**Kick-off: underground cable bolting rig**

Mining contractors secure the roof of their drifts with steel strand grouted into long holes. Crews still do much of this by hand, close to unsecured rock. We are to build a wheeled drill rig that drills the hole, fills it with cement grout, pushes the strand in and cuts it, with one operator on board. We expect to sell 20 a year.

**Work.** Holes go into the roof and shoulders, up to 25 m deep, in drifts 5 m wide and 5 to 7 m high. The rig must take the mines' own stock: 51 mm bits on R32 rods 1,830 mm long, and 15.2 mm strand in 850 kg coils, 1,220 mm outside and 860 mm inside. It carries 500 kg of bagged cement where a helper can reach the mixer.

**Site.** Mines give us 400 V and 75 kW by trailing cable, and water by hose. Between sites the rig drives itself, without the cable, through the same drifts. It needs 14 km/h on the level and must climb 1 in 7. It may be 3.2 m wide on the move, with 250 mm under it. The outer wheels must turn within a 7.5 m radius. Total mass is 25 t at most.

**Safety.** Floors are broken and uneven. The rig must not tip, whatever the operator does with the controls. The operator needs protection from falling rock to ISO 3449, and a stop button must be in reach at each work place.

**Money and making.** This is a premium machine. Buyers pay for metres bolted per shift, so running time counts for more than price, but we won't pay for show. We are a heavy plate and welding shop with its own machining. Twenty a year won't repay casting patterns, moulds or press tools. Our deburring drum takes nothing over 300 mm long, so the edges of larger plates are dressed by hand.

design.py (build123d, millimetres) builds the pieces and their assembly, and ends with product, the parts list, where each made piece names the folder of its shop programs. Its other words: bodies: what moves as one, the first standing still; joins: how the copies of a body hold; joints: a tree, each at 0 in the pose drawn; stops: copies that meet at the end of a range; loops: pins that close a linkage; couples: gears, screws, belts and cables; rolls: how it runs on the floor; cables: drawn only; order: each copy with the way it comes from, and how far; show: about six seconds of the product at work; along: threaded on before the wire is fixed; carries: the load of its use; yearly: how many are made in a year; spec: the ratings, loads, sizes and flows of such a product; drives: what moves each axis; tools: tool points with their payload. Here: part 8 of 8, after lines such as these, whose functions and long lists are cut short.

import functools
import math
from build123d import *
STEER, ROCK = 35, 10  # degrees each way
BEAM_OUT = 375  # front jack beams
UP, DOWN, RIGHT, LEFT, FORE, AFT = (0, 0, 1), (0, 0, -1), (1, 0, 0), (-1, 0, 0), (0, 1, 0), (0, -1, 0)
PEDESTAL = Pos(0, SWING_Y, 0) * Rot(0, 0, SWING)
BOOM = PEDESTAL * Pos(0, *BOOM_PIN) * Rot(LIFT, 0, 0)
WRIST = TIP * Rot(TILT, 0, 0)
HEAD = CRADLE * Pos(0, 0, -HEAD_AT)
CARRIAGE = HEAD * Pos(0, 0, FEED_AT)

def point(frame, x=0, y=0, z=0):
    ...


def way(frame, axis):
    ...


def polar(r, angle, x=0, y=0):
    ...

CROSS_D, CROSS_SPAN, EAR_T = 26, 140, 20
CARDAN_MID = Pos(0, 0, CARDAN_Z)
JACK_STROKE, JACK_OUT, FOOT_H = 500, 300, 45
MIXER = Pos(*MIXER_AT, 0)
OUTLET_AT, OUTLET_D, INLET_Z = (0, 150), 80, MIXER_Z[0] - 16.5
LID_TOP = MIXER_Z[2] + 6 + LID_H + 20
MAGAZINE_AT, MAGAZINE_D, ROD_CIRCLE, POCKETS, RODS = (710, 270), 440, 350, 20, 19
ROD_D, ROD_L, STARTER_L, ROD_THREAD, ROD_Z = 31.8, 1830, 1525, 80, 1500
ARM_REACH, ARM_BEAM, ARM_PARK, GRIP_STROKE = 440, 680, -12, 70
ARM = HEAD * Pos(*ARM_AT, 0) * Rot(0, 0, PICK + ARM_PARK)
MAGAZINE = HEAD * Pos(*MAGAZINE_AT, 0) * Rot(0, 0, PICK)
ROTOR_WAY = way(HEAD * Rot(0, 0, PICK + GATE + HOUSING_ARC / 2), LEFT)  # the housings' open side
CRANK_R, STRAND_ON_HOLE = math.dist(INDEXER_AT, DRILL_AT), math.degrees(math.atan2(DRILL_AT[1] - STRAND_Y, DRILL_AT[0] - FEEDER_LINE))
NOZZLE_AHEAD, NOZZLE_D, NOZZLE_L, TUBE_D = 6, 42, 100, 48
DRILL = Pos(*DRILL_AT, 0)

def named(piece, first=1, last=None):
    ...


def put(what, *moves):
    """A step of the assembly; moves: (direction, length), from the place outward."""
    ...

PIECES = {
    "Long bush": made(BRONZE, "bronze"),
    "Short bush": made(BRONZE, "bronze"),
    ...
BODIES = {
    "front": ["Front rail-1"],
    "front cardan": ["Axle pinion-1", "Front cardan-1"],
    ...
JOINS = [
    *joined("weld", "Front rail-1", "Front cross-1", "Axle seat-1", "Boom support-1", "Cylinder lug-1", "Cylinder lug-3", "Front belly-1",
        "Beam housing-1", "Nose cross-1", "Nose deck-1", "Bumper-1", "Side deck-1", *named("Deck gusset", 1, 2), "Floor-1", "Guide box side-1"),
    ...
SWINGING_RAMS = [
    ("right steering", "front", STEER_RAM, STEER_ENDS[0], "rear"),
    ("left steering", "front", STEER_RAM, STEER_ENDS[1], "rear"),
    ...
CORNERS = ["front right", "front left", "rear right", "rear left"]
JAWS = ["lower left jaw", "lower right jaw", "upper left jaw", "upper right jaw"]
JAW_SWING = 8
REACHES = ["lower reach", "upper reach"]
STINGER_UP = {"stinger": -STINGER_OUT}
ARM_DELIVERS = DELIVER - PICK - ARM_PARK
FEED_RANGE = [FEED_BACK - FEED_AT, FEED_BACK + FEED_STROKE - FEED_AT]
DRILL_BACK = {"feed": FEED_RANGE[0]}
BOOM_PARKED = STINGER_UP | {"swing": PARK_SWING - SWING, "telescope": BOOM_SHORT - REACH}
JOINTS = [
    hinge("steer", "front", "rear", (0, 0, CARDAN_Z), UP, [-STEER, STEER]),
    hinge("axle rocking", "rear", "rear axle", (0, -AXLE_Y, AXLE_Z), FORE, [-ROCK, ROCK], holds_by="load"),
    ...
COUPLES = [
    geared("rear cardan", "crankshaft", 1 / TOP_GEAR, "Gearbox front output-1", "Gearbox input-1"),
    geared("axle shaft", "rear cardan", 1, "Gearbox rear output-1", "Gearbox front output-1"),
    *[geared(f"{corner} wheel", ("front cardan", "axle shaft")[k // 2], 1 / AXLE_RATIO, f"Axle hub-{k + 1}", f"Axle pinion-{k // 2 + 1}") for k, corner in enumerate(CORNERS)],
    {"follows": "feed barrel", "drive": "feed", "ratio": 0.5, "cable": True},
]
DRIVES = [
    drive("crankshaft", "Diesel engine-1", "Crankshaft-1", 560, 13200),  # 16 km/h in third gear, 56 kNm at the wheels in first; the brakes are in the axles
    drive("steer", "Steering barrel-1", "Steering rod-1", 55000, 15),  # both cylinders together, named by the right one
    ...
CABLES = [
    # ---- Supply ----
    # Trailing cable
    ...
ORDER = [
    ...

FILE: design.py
    {"group": "boom", "steps": [
        {"put": ["@outer boom"]},
        put(["Short bush-3"], (way(BOOM, RIGHT), 90)),
        put(["Short bush-4"], (way(BOOM, LEFT), 220)),
        put(["@telescope"], (way(BOOM, FORE), 1730)),
        put(["Front pad-1"], (way(BOOM, FORE), 1150)),
        put(["Front pad-2"], (way(BOOM, FORE), 220), (way(BOOM, RIGHT), 480)),
        put(["Front pad-3"], (way(BOOM, FORE), 220), (way(BOOM, DOWN), 650)),
        put(["Front pad-4"], (way(BOOM, FORE), 220), (way(BOOM, UP), 650)),
        put(named("Bolt M10x25", 1, 2), (way(BOOM, UP), 450)),
        put(named("Bolt M10x25", 3, 4), (way(BOOM, RIGHT), 420)),
        put(named("Bolt M10x25", 5, 6), (way(BOOM, DOWN), 760)),
        put(named("Bolt M10x25", 7, 8), (way(BOOM, LEFT), 410)),
        put(["Telescope barrel-1", "Telescope rod-1"], (way(BOOM, AFT), 3210)),
        put(["Pin 50x380-1"], (way(BOOM, RIGHT), 480)),
        put(["Circlip 50-7"], (way(BOOM, LEFT), 310)),
        put(["Pin 50x305-1"], (way(BOOM, RIGHT), 620)),
        put(["Circlip 50-8"], (way(BOOM, LEFT), 230)),
    ]},
    put(["@boom"], (way(BOOM, FORE), 910)),
    put(["Pin 80x462-1"], (way(BOOM, RIGHT), 495), (UP, 350)),
    put(["Circlip 80-5"], (way(BOOM, LEFT), 15), (way(BOOM, UP), 360)),
    put(["Lift barrel-1", "Lift rod-1"], (way(BOOM, DOWN), 170), (way(BOOM, FORE), 1000), (way(BOOM, DOWN), 200), (way(BOOM, FORE), 2220)),
    put(named("Pin 80x152", 5, 6), (way(BOOM, RIGHT), 720)),
    put(["Circlip 80-6"], (way(BOOM, LEFT), 350)),
    put(["Circlip 80-7"], (way(BOOM, LEFT), 15), (way(PEDESTAL, FORE), 820)),
    put(named("Grease nipple", 5, 7), (way(BOOM, RIGHT), 30)),
    put(["Grease nipple-17"], (way(BOOM, LEFT), 30)),
    put(named("Bundle clamp", 1, 2), (way(BOOM, RIGHT), 30)),
    put(named("Bolt M12x110", 5, 8), (way(BOOM, RIGHT), 130)),
    put(named("Twin clamp", 1, 2), (way(BOOM, LEFT), 30)),
    put(named("Bolt M10x80", 5, 10), (way(BOOM, LEFT), 100)),
    # Grout hose reel
    put(["Big motor case-3", "Big motor shaft-3"], (way(BOOM, LEFT), 640)),
    put(named("Bolt M16x40", 6, 9), (way(BOOM, LEFT), 610)),
    {"group": "hose drum", "steps": [
        {"put": ["Hose flange-1"]},
        put(["Hose reel hub-1"], (way(BOOM, RIGHT), 160)),
        put(["Hose core-1"], (way(BOOM, RIGHT), 220)),
        put(["Hose flange-2"], (way(BOOM, RIGHT), 220)),
        put(["Swivel seat-1"], (way(BOOM, RIGHT), 160)),
    ]},
    {"group": "hose reel", "steps": [
        {"put": ["@hose drum"]},
        {"put": ["Grout hose-1"], "in_place": "wound"},
    ]},
    put(["@hose reel"], (way(BOOM, RIGHT), 360)),
    put(["Shaft washer-2"], (way(BOOM, RIGHT), 370)),
    put(["Bolt M16x40-10"], (way(BOOM, RIGHT), 390)),
    put(["Grout swivel-1"], (way(BOOM, RIGHT), 150)),
    put(named("Bolt M8x20", 11, 14), (way(BOOM, RIGHT), 150)),
    # Wrist
    {"group": "wrist weldment", "steps": [
        {"put": ["Wrist plate-1"]},
        put(["Wrist tongue-1"], (way(BOOM, RIGHT), 120)),
        put(["Wrist tongue-2"], (way(WRIST, AFT), 120)),
        put(named("Wrist ear", 1, 2), (way(WRIST, AFT), 60)),
        put(["Pin stop-16"], (way(BOOM, LEFT), 80)),
    ]},
    {"group": "wrist", "steps": [
        {"put": ["@wrist weldment"]},
        put(["Long bush-7"], (way(BOOM, RIGHT), 120)),
        put(["Long bush-8"], (way(BOOM, LEFT), 230)),
        put(["Swing actuator case-1", "Swing actuator shaft-1"], (way(WRIST, FORE), 110)),
        put(named("Bolt M20x100", 1, 8), (way(WRIST, AFT), 310)),
    ]},
    put(["@wrist"], (way(WRIST, FORE), 210)),
    put(["Pin 80x305-1"], (way(BOOM, RIGHT), 460)),
    put(["Circlip 80-8"], (way(BOOM, LEFT), 100)),
    put(["Tilt barrel-1", "Tilt rod-1"], ((-0.0278, 0.1306, -0.9911), 1040)),
    put(["Pin 50x200-1"], (way(BOOM, LEFT), 400)),
    put(["Circlip 50-9"], (way(BOOM, RIGHT), 12), (way(BOOM, UP), 500)),
    put(["Pin 50x110-7"], (way(BOOM, LEFT), 160)),
    put(["Circlip 50-10"], (way(BOOM, RIGHT), 500)),
    put(["Grease nipple-8"], (way(BOOM, RIGHT), 30)),
    put([*named("Grease nipple", 15, 16), "Grease nipple-18"], (way(BOOM, LEFT), 30)),
    {"group": "bracket", "steps": [
        {"put": ["Bracket face-1"]},
        put(["Bracket arm-1"], (way(HEAD, UP), 30)),
        put(["Bracket arm-2"], (way(HEAD, AFT), 60)),
    ]},
    {"group": "roll-over", "steps": [
        {"put": ["@bracket"]},
        put(["Roll actuator shaft-1", "Roll actuator case-1"], (way(HEAD, FORE), 50)),
        put([*named("Bolt M20x70", 1, 2), *named("Bolt M20x70", 4, 6), *named("Bolt M20x70", 8, 10), *named("Bolt M20x70", 12, 14), "Bolt M20x70-16"], (way(HEAD, AFT), 120)),
        put(["Bolt M20x70-3", "Bolt M20x70-7", "Bolt M20x70-11", "Bolt M20x70-15"], (way(HEAD, AFT), 120)),
    ]},
    put(["@roll-over"], (way(HEAD, FORE), 280)),
    put([*named("Bolt M20x50", 6, 7), *named("Bolt M20x50", 9, 10), *named("Bolt M20x50", 12, 13), *named("Bolt M20x50", 15, 16)], (way(HEAD, UP), 90)),
    put(["Bolt M20x50-8", "Bolt M20x50-11", "Bolt M20x50-14", "Bolt M20x50-17"], (way(HEAD, UP), 80)),
    put([*named("Bolt M20x50", 18, 19), *named("Bolt M20x50", 21, 22), *named("Bolt M20x50", 24, 25), *named("Bolt M20x50", 27, 28)], (way(HEAD, DOWN), 150)),
    put(["Bolt M20x50-20", "Bolt M20x50-23", "Bolt M20x50-26", "Bolt M20x50-29"], (way(HEAD, DOWN), 150)),
    {"group": "cradle", "steps": [
        {"put": ["Cradle plate-1"]},
        put(["Cradle cover-1"], (way(HEAD, LEFT), 20)),
        put(["Cradle cover-2"], (way(HEAD, LEFT), 310)),
        put(["Cradle cover end-1"], (way(HEAD, UP), 50)),
        put(named("Cradle lug", 1, 2), (way(HEAD, RIGHT), 20)),
    ]},
    put(["@cradle"], (way(HEAD, RIGHT), 320)),
    put(named("Bolt M20x60", 5, 20), (way(HEAD, RIGHT), 90)),
    # Bolting head
    {"group": "head frame", "steps": [
        {"put": ["Head spine-1"]},
        put(["Head slide-1"], (way(HEAD, LEFT), 80)),
        put(["Stinger housing-1"], (way(HEAD, RIGHT), 220)),
        put(["Spine end-1"], (way(HEAD, RIGHT), 240)),
        put(["Nose plate-1"], (way(HEAD, UP), 70)),
        put(["Nose lug-1"], (way(HEAD, FORE), 70)),
        put(["Nose lug-2"], (way(HEAD, LEFT), 100)),
        put(["Nose tube-1"], (way(HEAD, UP), 40)),
        put(["Collector flange-1"], (way(HEAD, UP), 40)),
        put(["Magazine foot-1"], (way(HEAD, RIGHT), 180)),
        put(["Magazine top-1"], (way(HEAD, FORE), 70)),
        put(["Arm boss-1"], (way(HEAD, LEFT), 230)),
        put(named("Magazine housing", 1, 2), (way(HEAD, FORE), 410)),
        put(["Rod ring-1"], (way(HEAD, UP), 220), (way(HEAD, AFT), 180)),
        put(["Rod ring-2"], (way(HEAD, DOWN), 220), (way(HEAD, FORE), 180)),
        put(["Arm motor seat-1"], (way(HEAD, FORE), 280)),
        put(["Valve plate-1"], (way(HEAD, FORE), 440)),
        put(["Rear feed stop-1"], (way(HEAD, RIGHT), 60)),
        put(["Front feed stop-1"], (way(HEAD, AFT), 360)),
        put(["Hose guard-1"], (way(HEAD, LEFT), 170)),
        put(["Hose guard-2"], (way(HEAD, LEFT), 400)),
        put(["Feeder plate-1"], (way(HEAD, RIGHT), 170)),
        put(named("Feeder guide", 1, 4), (way(HEAD, RIGHT), 110)),
        put(["Strand feeder cover-1"], (way(HEAD, RIGHT), 20)),
        put(["Hose feeder cover-1"], (way(HEAD, RIGHT), 50)),
        put(["Indexer shelf-1"], (way(HEAD, RIGHT), 210)),
    ]},
    {"group": "rotor", "steps": [
        {"put": ["Rotor tube-1"]},
        put(["Star wheel-1"], (way(HEAD, DOWN), 70)),
        put(["Star wheel-2"], (way(HEAD, UP), 540)),
        put(["Rotor foot-1"], (way(HEAD, DOWN), 20)),
        put(["Rotor top-1"], (way(HEAD, UP), 20)),
    ]},
    {"group": "magazine", "steps": [
        {"put": ["@rotor"]},
        put(["Star grip-1"], (way(HEAD, DOWN), 90)),
        put(["Star grip-2"], (way(HEAD, UP), 550)),
        put(named("Bolt M10x25", 9, 12), (way(HEAD, DOWN), 70)),
        put(named("Bolt M10x25", 13, 16), (way(HEAD, UP), 510)),
        put(["Index drive shaft-1", "Index drive case-1"], (way(HEAD, DOWN), 50)),
        put(["Drill rod-1"], ((0.6597, 0.7489, -0.0626), 160)),
        put(["Drill rod-2"], ((0.3953, 0.9146, -0.0854), 240)),
        put(["Drill rod-3"], ((0.0922, 0.9907, -0.0998), 240)),
        put(["Drill rod-4"], ((-0.2199, 0.9699, -0.1045), 200)),
        put(["Drill rod-5"], (way(MAGAZINE, FORE), 250)),
        put(["Drill rod-6"], ((-0.7512, 0.6548, -0.0837), 160)),
        put(["Drill rod-7"], ((-0.9183, 0.3913, -0.0603), 100)),
        put(["Drill rod-8"], ((-0.9955, 0.0895, -0.031), 80)),
        put(["Drill rod-9"], ((-0.9753, -0.221, 0.0014), 100)),
        put(["Drill rod-10"], (way(MAGAZINE, LEFT), 130)),
        put(["Drill rod-11"], ((-0.6597, -0.7489, 0.0626), 200)),
        put(["Drill rod-12"], ((-0.3953, -0.9146, 0.0854), 250)),
        put(["Drill rod-13"], ((-0.0922, -0.9907, 0.0998), 240)),
        put(["Drill rod-14"], ((0.2199, -0.9699, 0.1045), 220)),
        put(["Drill rod-15"], (way(MAGAZINE, AFT), 270)),
        put(["Drill rod-16"], ((0.7512, -0.6548, 0.0837), 160)),
        put(["Drill rod-17"], ((0.9183, -0.3913, 0.0603), 100)),
        put(["Drill rod-18"], ((0.9955, -0.0895, 0.031), 80)),
        put(["Drill rod-19"], ((0.9753, 0.221, -0.0014), 100)),
    ]},
    {"group": "rod arm weldment", "steps": [
        {"put": ["Arm beam-1"]},
        put(named("Arm sleeve", 1, 4), (way(ARM, RIGHT), 160)),
        put(["Lower crank-1"], (way(HEAD, DOWN), 30)),
        put(["Upper crank-1"], (way(HEAD, UP), 40)),
    ]},
    {"group": "rod arm", "steps": [
        {"put": ["@rod arm weldment"]},
        put(["Gripper body-1", "Gripper slide-1", *named("Gripper jaw", 1, 2)], (way(ARM, LEFT), 150)),
        put(["Gripper body-2", "Gripper slide-2", *named("Gripper jaw", 3, 4)], (way(ARM, LEFT), 130)),
        put(named("Bolt M12x110", 1, 4), (way(ARM, RIGHT), 180)),
    ]},
    {"group": "rope anchor", "steps": [
        {"put": ["Anchor base-1"]},
        put(["Beam anchor-1"], (way(HEAD, DOWN), 20)),
        put(["Beam anchor-2"], (way(HEAD, UP), 20)),
    ]},
    {"group": "carriage", "steps": [
        {"put": ["Carriage plate-1"]},
        put(named("Carriage anchor", 1, 2), (way(HEAD, LEFT), 20)),
    ]},
    {"group": "pinch fork", "steps": [
        {"put": ["Pinch cheek-1"]},
        put(["Pinch cheek-2"], (way(HEAD, UP), 10)),
        put(["Pinch yoke-1"], (way(HEAD, FORE), 50)),
    ]},
    {"group": "pinch", "steps": [
        {"put": ["@pinch fork"]},
        put(["Pinch cylinder-1", "Pinch rod-1"], (way(HEAD, FORE), 20)),
        put(["Bolt M10x30-7"], (way(HEAD, AFT), 50)),
        put(["Strand pinch roller-1"], (way(HEAD, UP), 160)),
        put(["Pinch pin-1"], (way(HEAD, RIGHT), 80)),
    ]},
    {"group": "strand tube", "steps": [
        {"put": ["Tube foot-1"]},
        put(["Strand tube-1"], (way(HEAD, UP), 20)),
        put(["Nozzle plate-1"], (way(HEAD, UP), 80)),
        put(["Hose nozzle-1"], (way(HEAD, UP), 90)),
    ]},
    {"group": "valve cover", "steps": [
        {"put": ["Valve cover-1"]},
        put(["Valve cover-2"], (way(HEAD, FORE), 80)),
        put(["Valve cover end-1"], (way(HEAD, DOWN), 60)),
        put(["Valve cover end-2"], (way(HEAD, UP), 60)),
        put(named("Cover tab", 1, 2), (way(HEAD, LEFT), 30)),
    ]},
    {"group": "stinger leg", "steps": [
        {"put": ["Stinger leg-1"]},
        put(["Stinger foot-1"], (way(HEAD, DOWN), 30)),
        put(["Stinger tube-1"], (way(HEAD, UP), 180)),
    ]},
    {"group": "stinger", "steps": [
        {"put": ["@stinger leg"]},
        put(["Stinger barrel-1", "Stinger rod-1"], (way(HEAD, UP), 3450)),
        put(["Pin 25x110-1"], (way(HEAD, RIGHT), 130)),
        put(["Circlip 25-13"], (way(HEAD, LEFT), 70)),
    ]},
    {"group": "bolting head", "steps": [
        {"put": ["@head frame"]},
        put(["@magazine"], (ROTOR_WAY, 570)),
        put(named("Bolt M10x35", 1, 4), (way(HEAD, DOWN), 80)),
        put(["Rotor pin-1"], (way(HEAD, UP), 80)),
        put(named("Gate ring", 1, 2), ((0.7737, -0.6282, 0.0815), 490)),
        put(named("Bolt M8x35", 1, 3), (way(HEAD, DOWN), 90)),
        put(["Bolt M8x35-4"], (way(HEAD, UP), 50), (way(HEAD, RIGHT), 10)),
        put(named("Bolt M8x35", 5, 6), (way(HEAD, UP), 320)),
        put(["@rod arm"], (way(HEAD, FORE), 420)),
        put(["Arm actuator shaft-1", "Arm actuator case-1"], (way(HEAD, DOWN), 50), (way(HEAD, FORE), 290)),
        put(named("Bolt M10x25", 17, 20), (way(HEAD, DOWN), 1450)),
        put(["Pin 25x61-1"], (way(HEAD, UP), 70), (way(HEAD, RIGHT), 180)),
        put(["Circlip 25-11"], (way(HEAD, DOWN), 15), (way(HEAD, LEFT), 210)),
        put(["Feed beam-1"], (way(HEAD, RIGHT), 850)),
        put(named("Bolt M12x30", 25, 34), (way(HEAD, RIGHT), 430)),
        put(["@rope anchor"], (way(HEAD, RIGHT), 180)),
        put(named("Bolt M16x35", 1, 3), (way(HEAD, AFT), 240)),
        put(["Feed cylinder rod-1", "Feed cylinder barrel-1"], (way(HEAD, UP), 70), (way(HEAD, RIGHT), 210)),
        put(["Nut M24-1"], (way(HEAD, DOWN), 40)),
        put(["Retainer body-1", "Retainer jaw-1"], (way(HEAD, RIGHT), 230)),
        put(["Bolt M12x60-1", "Bolt M12x60-3"], (way(HEAD, UP), 70), (way(HEAD, AFT), 90)),
        put(["Bolt M12x60-2", "Bolt M12x60-4"], (way(HEAD, UP), 70), (way(HEAD, RIGHT), 210)),
        put(["Slide way-1"], (way(HEAD, DOWN), 360), (way(HEAD, FORE), 370)),
        put(["Slide way-2"], (way(HEAD, DOWN), 1360)),
        put(named("Way sleeve", 1, 8), (way(HEAD, RIGHT), 80)),
        put(["Way keeper-1"], (way(HEAD, DOWN), 600), (way(HEAD, FORE), 350)),
        put(["Way keeper-2"], (way(HEAD, DOWN), 1360)),
        put(["@carriage"], (way(HEAD, RIGHT), 360)),
        put(named("Bolt M16x100", 1, 8), (way(HEAD, RIGHT), 130)),
        put(["Rock drill-1", "Shank-1", "Drill piston-1"], (way(HEAD, RIGHT), 40)),
        put(named("Bolt M16x40", 11, 12), (way(HEAD, RIGHT), 50), (way(HEAD, AFT), 100)),
        put(["Bolt M16x40-13"], (way(HEAD, RIGHT), 50), (way(HEAD, FORE), 100)),
        put(["Bolt M16x40-14"], (way(HEAD, RIGHT), 50), (way(HEAD, DOWN), 560)),
        put(["Starter rod-1"], (way(HEAD, UP), 1740)),
        put(["Drill bit-1"], (way(HEAD, UP), 220)),
        put(["Collector-1"], (way(HEAD, UP), 80)),
        put(["Collector ring-1"], (way(HEAD, UP), 80)),
        put(named("Bolt M10x30", 1, 6), (way(HEAD, UP), 100)),
        put(["@pinch"], (way(HEAD, AFT), 390)),
        put(["Strand drive roller-1"], (way(HEAD, AFT), 170)),
        put(named("Bolt M10x80", 1, 4), (way(HEAD, RIGHT), 100)),
        put(["Hose pinch roller-1"], (way(HEAD, AFT), 570)),
        put(["Pin 25x100-1"], (way(HEAD, RIGHT), 660)),
        put(["Circlip 25-12"], (way(HEAD, LEFT), 170)),
        put(["Hose drive roller-1"], (way(HEAD, AFT), 460)),
        put(["Small motor case-1", "Small motor shaft-1"], (way(HEAD, RIGHT), 60)),
        put(["Small motor case-2", "Small motor shaft-2"], (way(HEAD, RIGHT), 240)),
        put(named("Bolt M10x25", 21, 28), (way(HEAD, RIGHT), 240)),
        put(["Shear body-1", "Shear blade-1"], (way(HEAD, RIGHT), 140)),
        put(named("Bolt M12x30", 35, 38), (way(HEAD, RIGHT), 280)),
        put(["Indexer case-1", "Indexer shaft-1"], (way(HEAD, RIGHT), 190)),
        put(named("Bolt M12x30", 39, 42), (way(HEAD, UP), 1540)),
        put(["@strand tube"], (way(HEAD, RIGHT), 140)),
        put(named("Bolt M10x30", 8, 11), (way(HEAD, UP), 1380)),
        put(["Valve bank-4"], (way(HEAD, RIGHT), 160)),
        put(named("Bolt M12x30", 43, 46), (way(HEAD, RIGHT), 210)),
        put(["@valve cover"], (way(HEAD, RIGHT), 200)),
        put(named("Bolt M8x20", 15, 18), (way(HEAD, RIGHT), 520)),
        put(["@stinger"], (way(HEAD, DOWN), 3560)),
        put(["Pin 25x150-1"], (way(HEAD, LEFT), 170)),
        put(["Circlip 25-14"], (way(HEAD, RIGHT), 15), ((-0.0011, 1, 0), 110)),
        put(["Head barrel-1", "Head rod-1"], (way(HEAD, LEFT), 150)),
        put(["Pin 25x80-1"], (way(HEAD, FORE), 110)),
        put(["Circlip 25-15"], (way(HEAD, AFT), 15), (way(HEAD, LEFT), 50)),
    ]},
    put(["@bolting head"], (way(HEAD, RIGHT), 130)),
    # The head in its cradle
    {"group": "cradle way 1", "steps": [
        {"put": ["Slide way-3"]},
        put(named("Way sleeve", 9, 12), (way(HEAD, RIGHT), 80)),
    ]},
    put(["@cradle way 1"], (way(HEAD, DOWN), 2500)),
    {"group": "cradle way 2", "steps": [
        {"put": ["Slide way-4"]},
        put(named("Way sleeve", 13, 16), (way(HEAD, RIGHT), 80)),
    ]},
    put(["@cradle way 2"], (way(HEAD, DOWN), 1170)),
    put(named("Way keeper", 3, 4), (way(HEAD, DOWN), 3420)),
    put(named("Bolt M16x100", 9, 16), (way(HEAD, LEFT), 420)),
    put(["Pin 25x80-2"], (way(HEAD, FORE), 310)),
    put(["Circlip 25-16"], (way(HEAD, AFT), 30), ((0, -0.1022, -0.9948), 570)),
    # Seat, console and canopy
    put(["Floor hatch-1"], (UP, 10)),
    put(named("Bolt M12x25", 20, 23), (UP, 40)),
    put(["Console-1"], (UP, 10)),
    put(named("Bolt M12x25", 24, 27), (UP, 1020)),
    put(["Seat-1"], (UP, 10)),
    put(named("Bolt M10x20", 7, 10), (UP, 1100)),
    {"group": "canopy frame", "steps": [
        {"put": ["Roof cross-1"]},
        put(named("Roof cross", 2, 3), (UP, 10)),
        put(named("Roof beam", 1, 2), (UP, 10)),
        put(["Canopy post-1"], (RIGHT, 10)),
        put(["Canopy post-2"], (LEFT, 10)),
        put(["Roof-1"], (UP, 100)),
        put(named("Roof end", 1, 2), (UP, 10)),
    ]},
    {"group": "canopy", "steps": [
        {"put": ["@canopy frame"]},
        put(["Canopy barrel-1", "Canopy rod-1"], (DOWN, 990)),
        put(["Canopy barrel-2", "Canopy rod-2"], (DOWN, 990)),
        put(["Pin 25x109-1"], (RIGHT, 130)),
        put(["Pin 25x109-2"], (RIGHT, 130), (FORE, 10)),
        put(["Circlip 25-17"], (LEFT, 15), (FORE, 10)),
        put(["Circlip 25-18"], (LEFT, 20)),
        put(["Front guard-1"], (UP, 10)),
        put(named("Bolt M10x16", 1, 3), (FORE, 320)),
        put(["Lamp housing-7", "Lamp lens-7"], (UP, 10)),
        put(["Lamp housing-8", "Lamp lens-8"], (UP, 10)),
        put(["Lamp housing-9", "Lamp lens-9"], (UP, 10)),
        put(["Lamp housing-10", "Lamp lens-10"], (UP, 10)),
        put(named("Bolt M8x16", 85, 88), (FORE, 80)),
        put(named("Bolt M8x16", 89, 92), (AFT, 80)),
    ]},
    put(["@canopy"], (UP, 1080)),
    put(["Pin 25x130-1"], (RIGHT, 170), (UP, 260)),
    put(["Pin 25x130-2"], (RIGHT, 1094), (FORE, 130), (RIGHT, 10)),
    put(["Circlip 25-19"], (LEFT, 1100), (FORE, 10)),
    put(["Circlip 25-20"], (LEFT, 20)),
]

SHOW = [
    {"move": {"steer": 0, "feed": FEED_RANGE[1], "rotation": 1800, "paddle": 720}, "seconds": 1.2, "steady": True},
    {"move": {**DRILL_BACK, "rotation": 2520, "magazine": 360, **dict.fromkeys(JAWS, JAW_SWING)}, "seconds": 0.6},
    {"move": {"rod arm": ARM_DELIVERS}, "seconds": 0.4},
    {"move": dict.fromkeys(REACHES, GRIP_STROKE), "seconds": 0.2},
    {"move": dict.fromkeys(REACHES, 0), "seconds": 0.2},
    {"move": {"rod arm": 0}, "seconds": 0.3},
    {"move": {"indexer": STRAND_ON_HOLE - NOZZLE_AHEAD, "hose roller": -720, "hose pinch roller": -720, "hose reel": 180}, "seconds": 0.6},
    {"move": {"indexer": STRAND_ON_HOLE, "strand roller": -720, "strand pinch roller": -720, "strand reel": 90}, "seconds": 0.6},
    {"move": {"shear": 30, **STINGER_UP}, "seconds": 0.5},
    {"move": {"shear": 0, "indexer": 0, "swing": -25, "lift": 8, "telescope": 600, "tilt": -5, "wrist swing": 15, "roll-over": 80, "head extension": -700}, "seconds": 1.6},
    {"move": BOOM_PARKED | {"lift": -8, "tilt": 14}, "seconds": 0.8},
    {"move": {f"{corner} jack": -JACK_OUT for corner in CORNERS} | {"canopy": -300}, "seconds": 0.5},
    {"move": {"right beam": -BEAM_OUT, "left beam": -BEAM_OUT, "steer": 0, "crankshaft": 2160, "cable reel": 150}, "seconds": 1},
    {"move": {"steer": -20}, "seconds": 0.7},
]

product = {
    "name": "Underground cable bolting rig",
    "yearly": 20,
    "pieces": {name: piece if "bought" in piece else {"folder": name.lower().replace(" ", "_"), **piece} for name, piece in PIECES.items()},
    "bodies": BODIES,
    "joins": JOINS,
    "joints": JOINTS,
    "stops": [{"joint": "axle rocking", "at": hand * ROCK, "between": ["Rear axle-1", f"Rear rail-{k}"]} for hand, k in ((-1, 1), (1, 2))]
    + [{"joint": "feed", "at": end, "between": ["Slide way-1", stop]} for end, stop in zip(FEED_RANGE, ("Rear feed stop-1", "Front feed stop-1"))],
    "loops": [{"between": [f"{name} rod", body], "at": ends[1], "axis": ends[2]} for name, _, _, ends, body in SWINGING_RAMS]
    + [{"between": ["cardan cross", "front cardan"], "at": point(CARDAN_MID, (CROSS_SPAN - EAR_T) / 2), "axis": RIGHT}],
    "couples": COUPLES,
    "drives": DRIVES,
    "tools": [{"on": "Drill bit-1", "at": point(CARRIAGE * DRILL, z=STARTER_L + 120), "payload_kg": RODS * 11}],  # a full string of rods
    "rolls": {"along": FORE, "wheels": [[f"{corner} wheel", f"Tyre-{k}"] for k, corner in enumerate(CORNERS, 1)], "driven_by": "rear left wheel"},
    "cables": CABLES,
    "order": ORDER,
    "show": SHOW,
    "carries": [{"on": ["Platform grating-1"], "newtons": 4900}, {"on": ["Seat-1"], "newtons": 1200}],
    "spec": {
        "grams": 25_000_000,
        "volts": 400,
        "watts": 75_000,
        "flows": [{"of": "cement grout", "bar": 0, "in": point(MIXER, *polar(190, 4), LID_TOP - 10), "out": point(MIXER, *OUTLET_AT, INLET_Z - 20), "bore": 18}],
    },
}
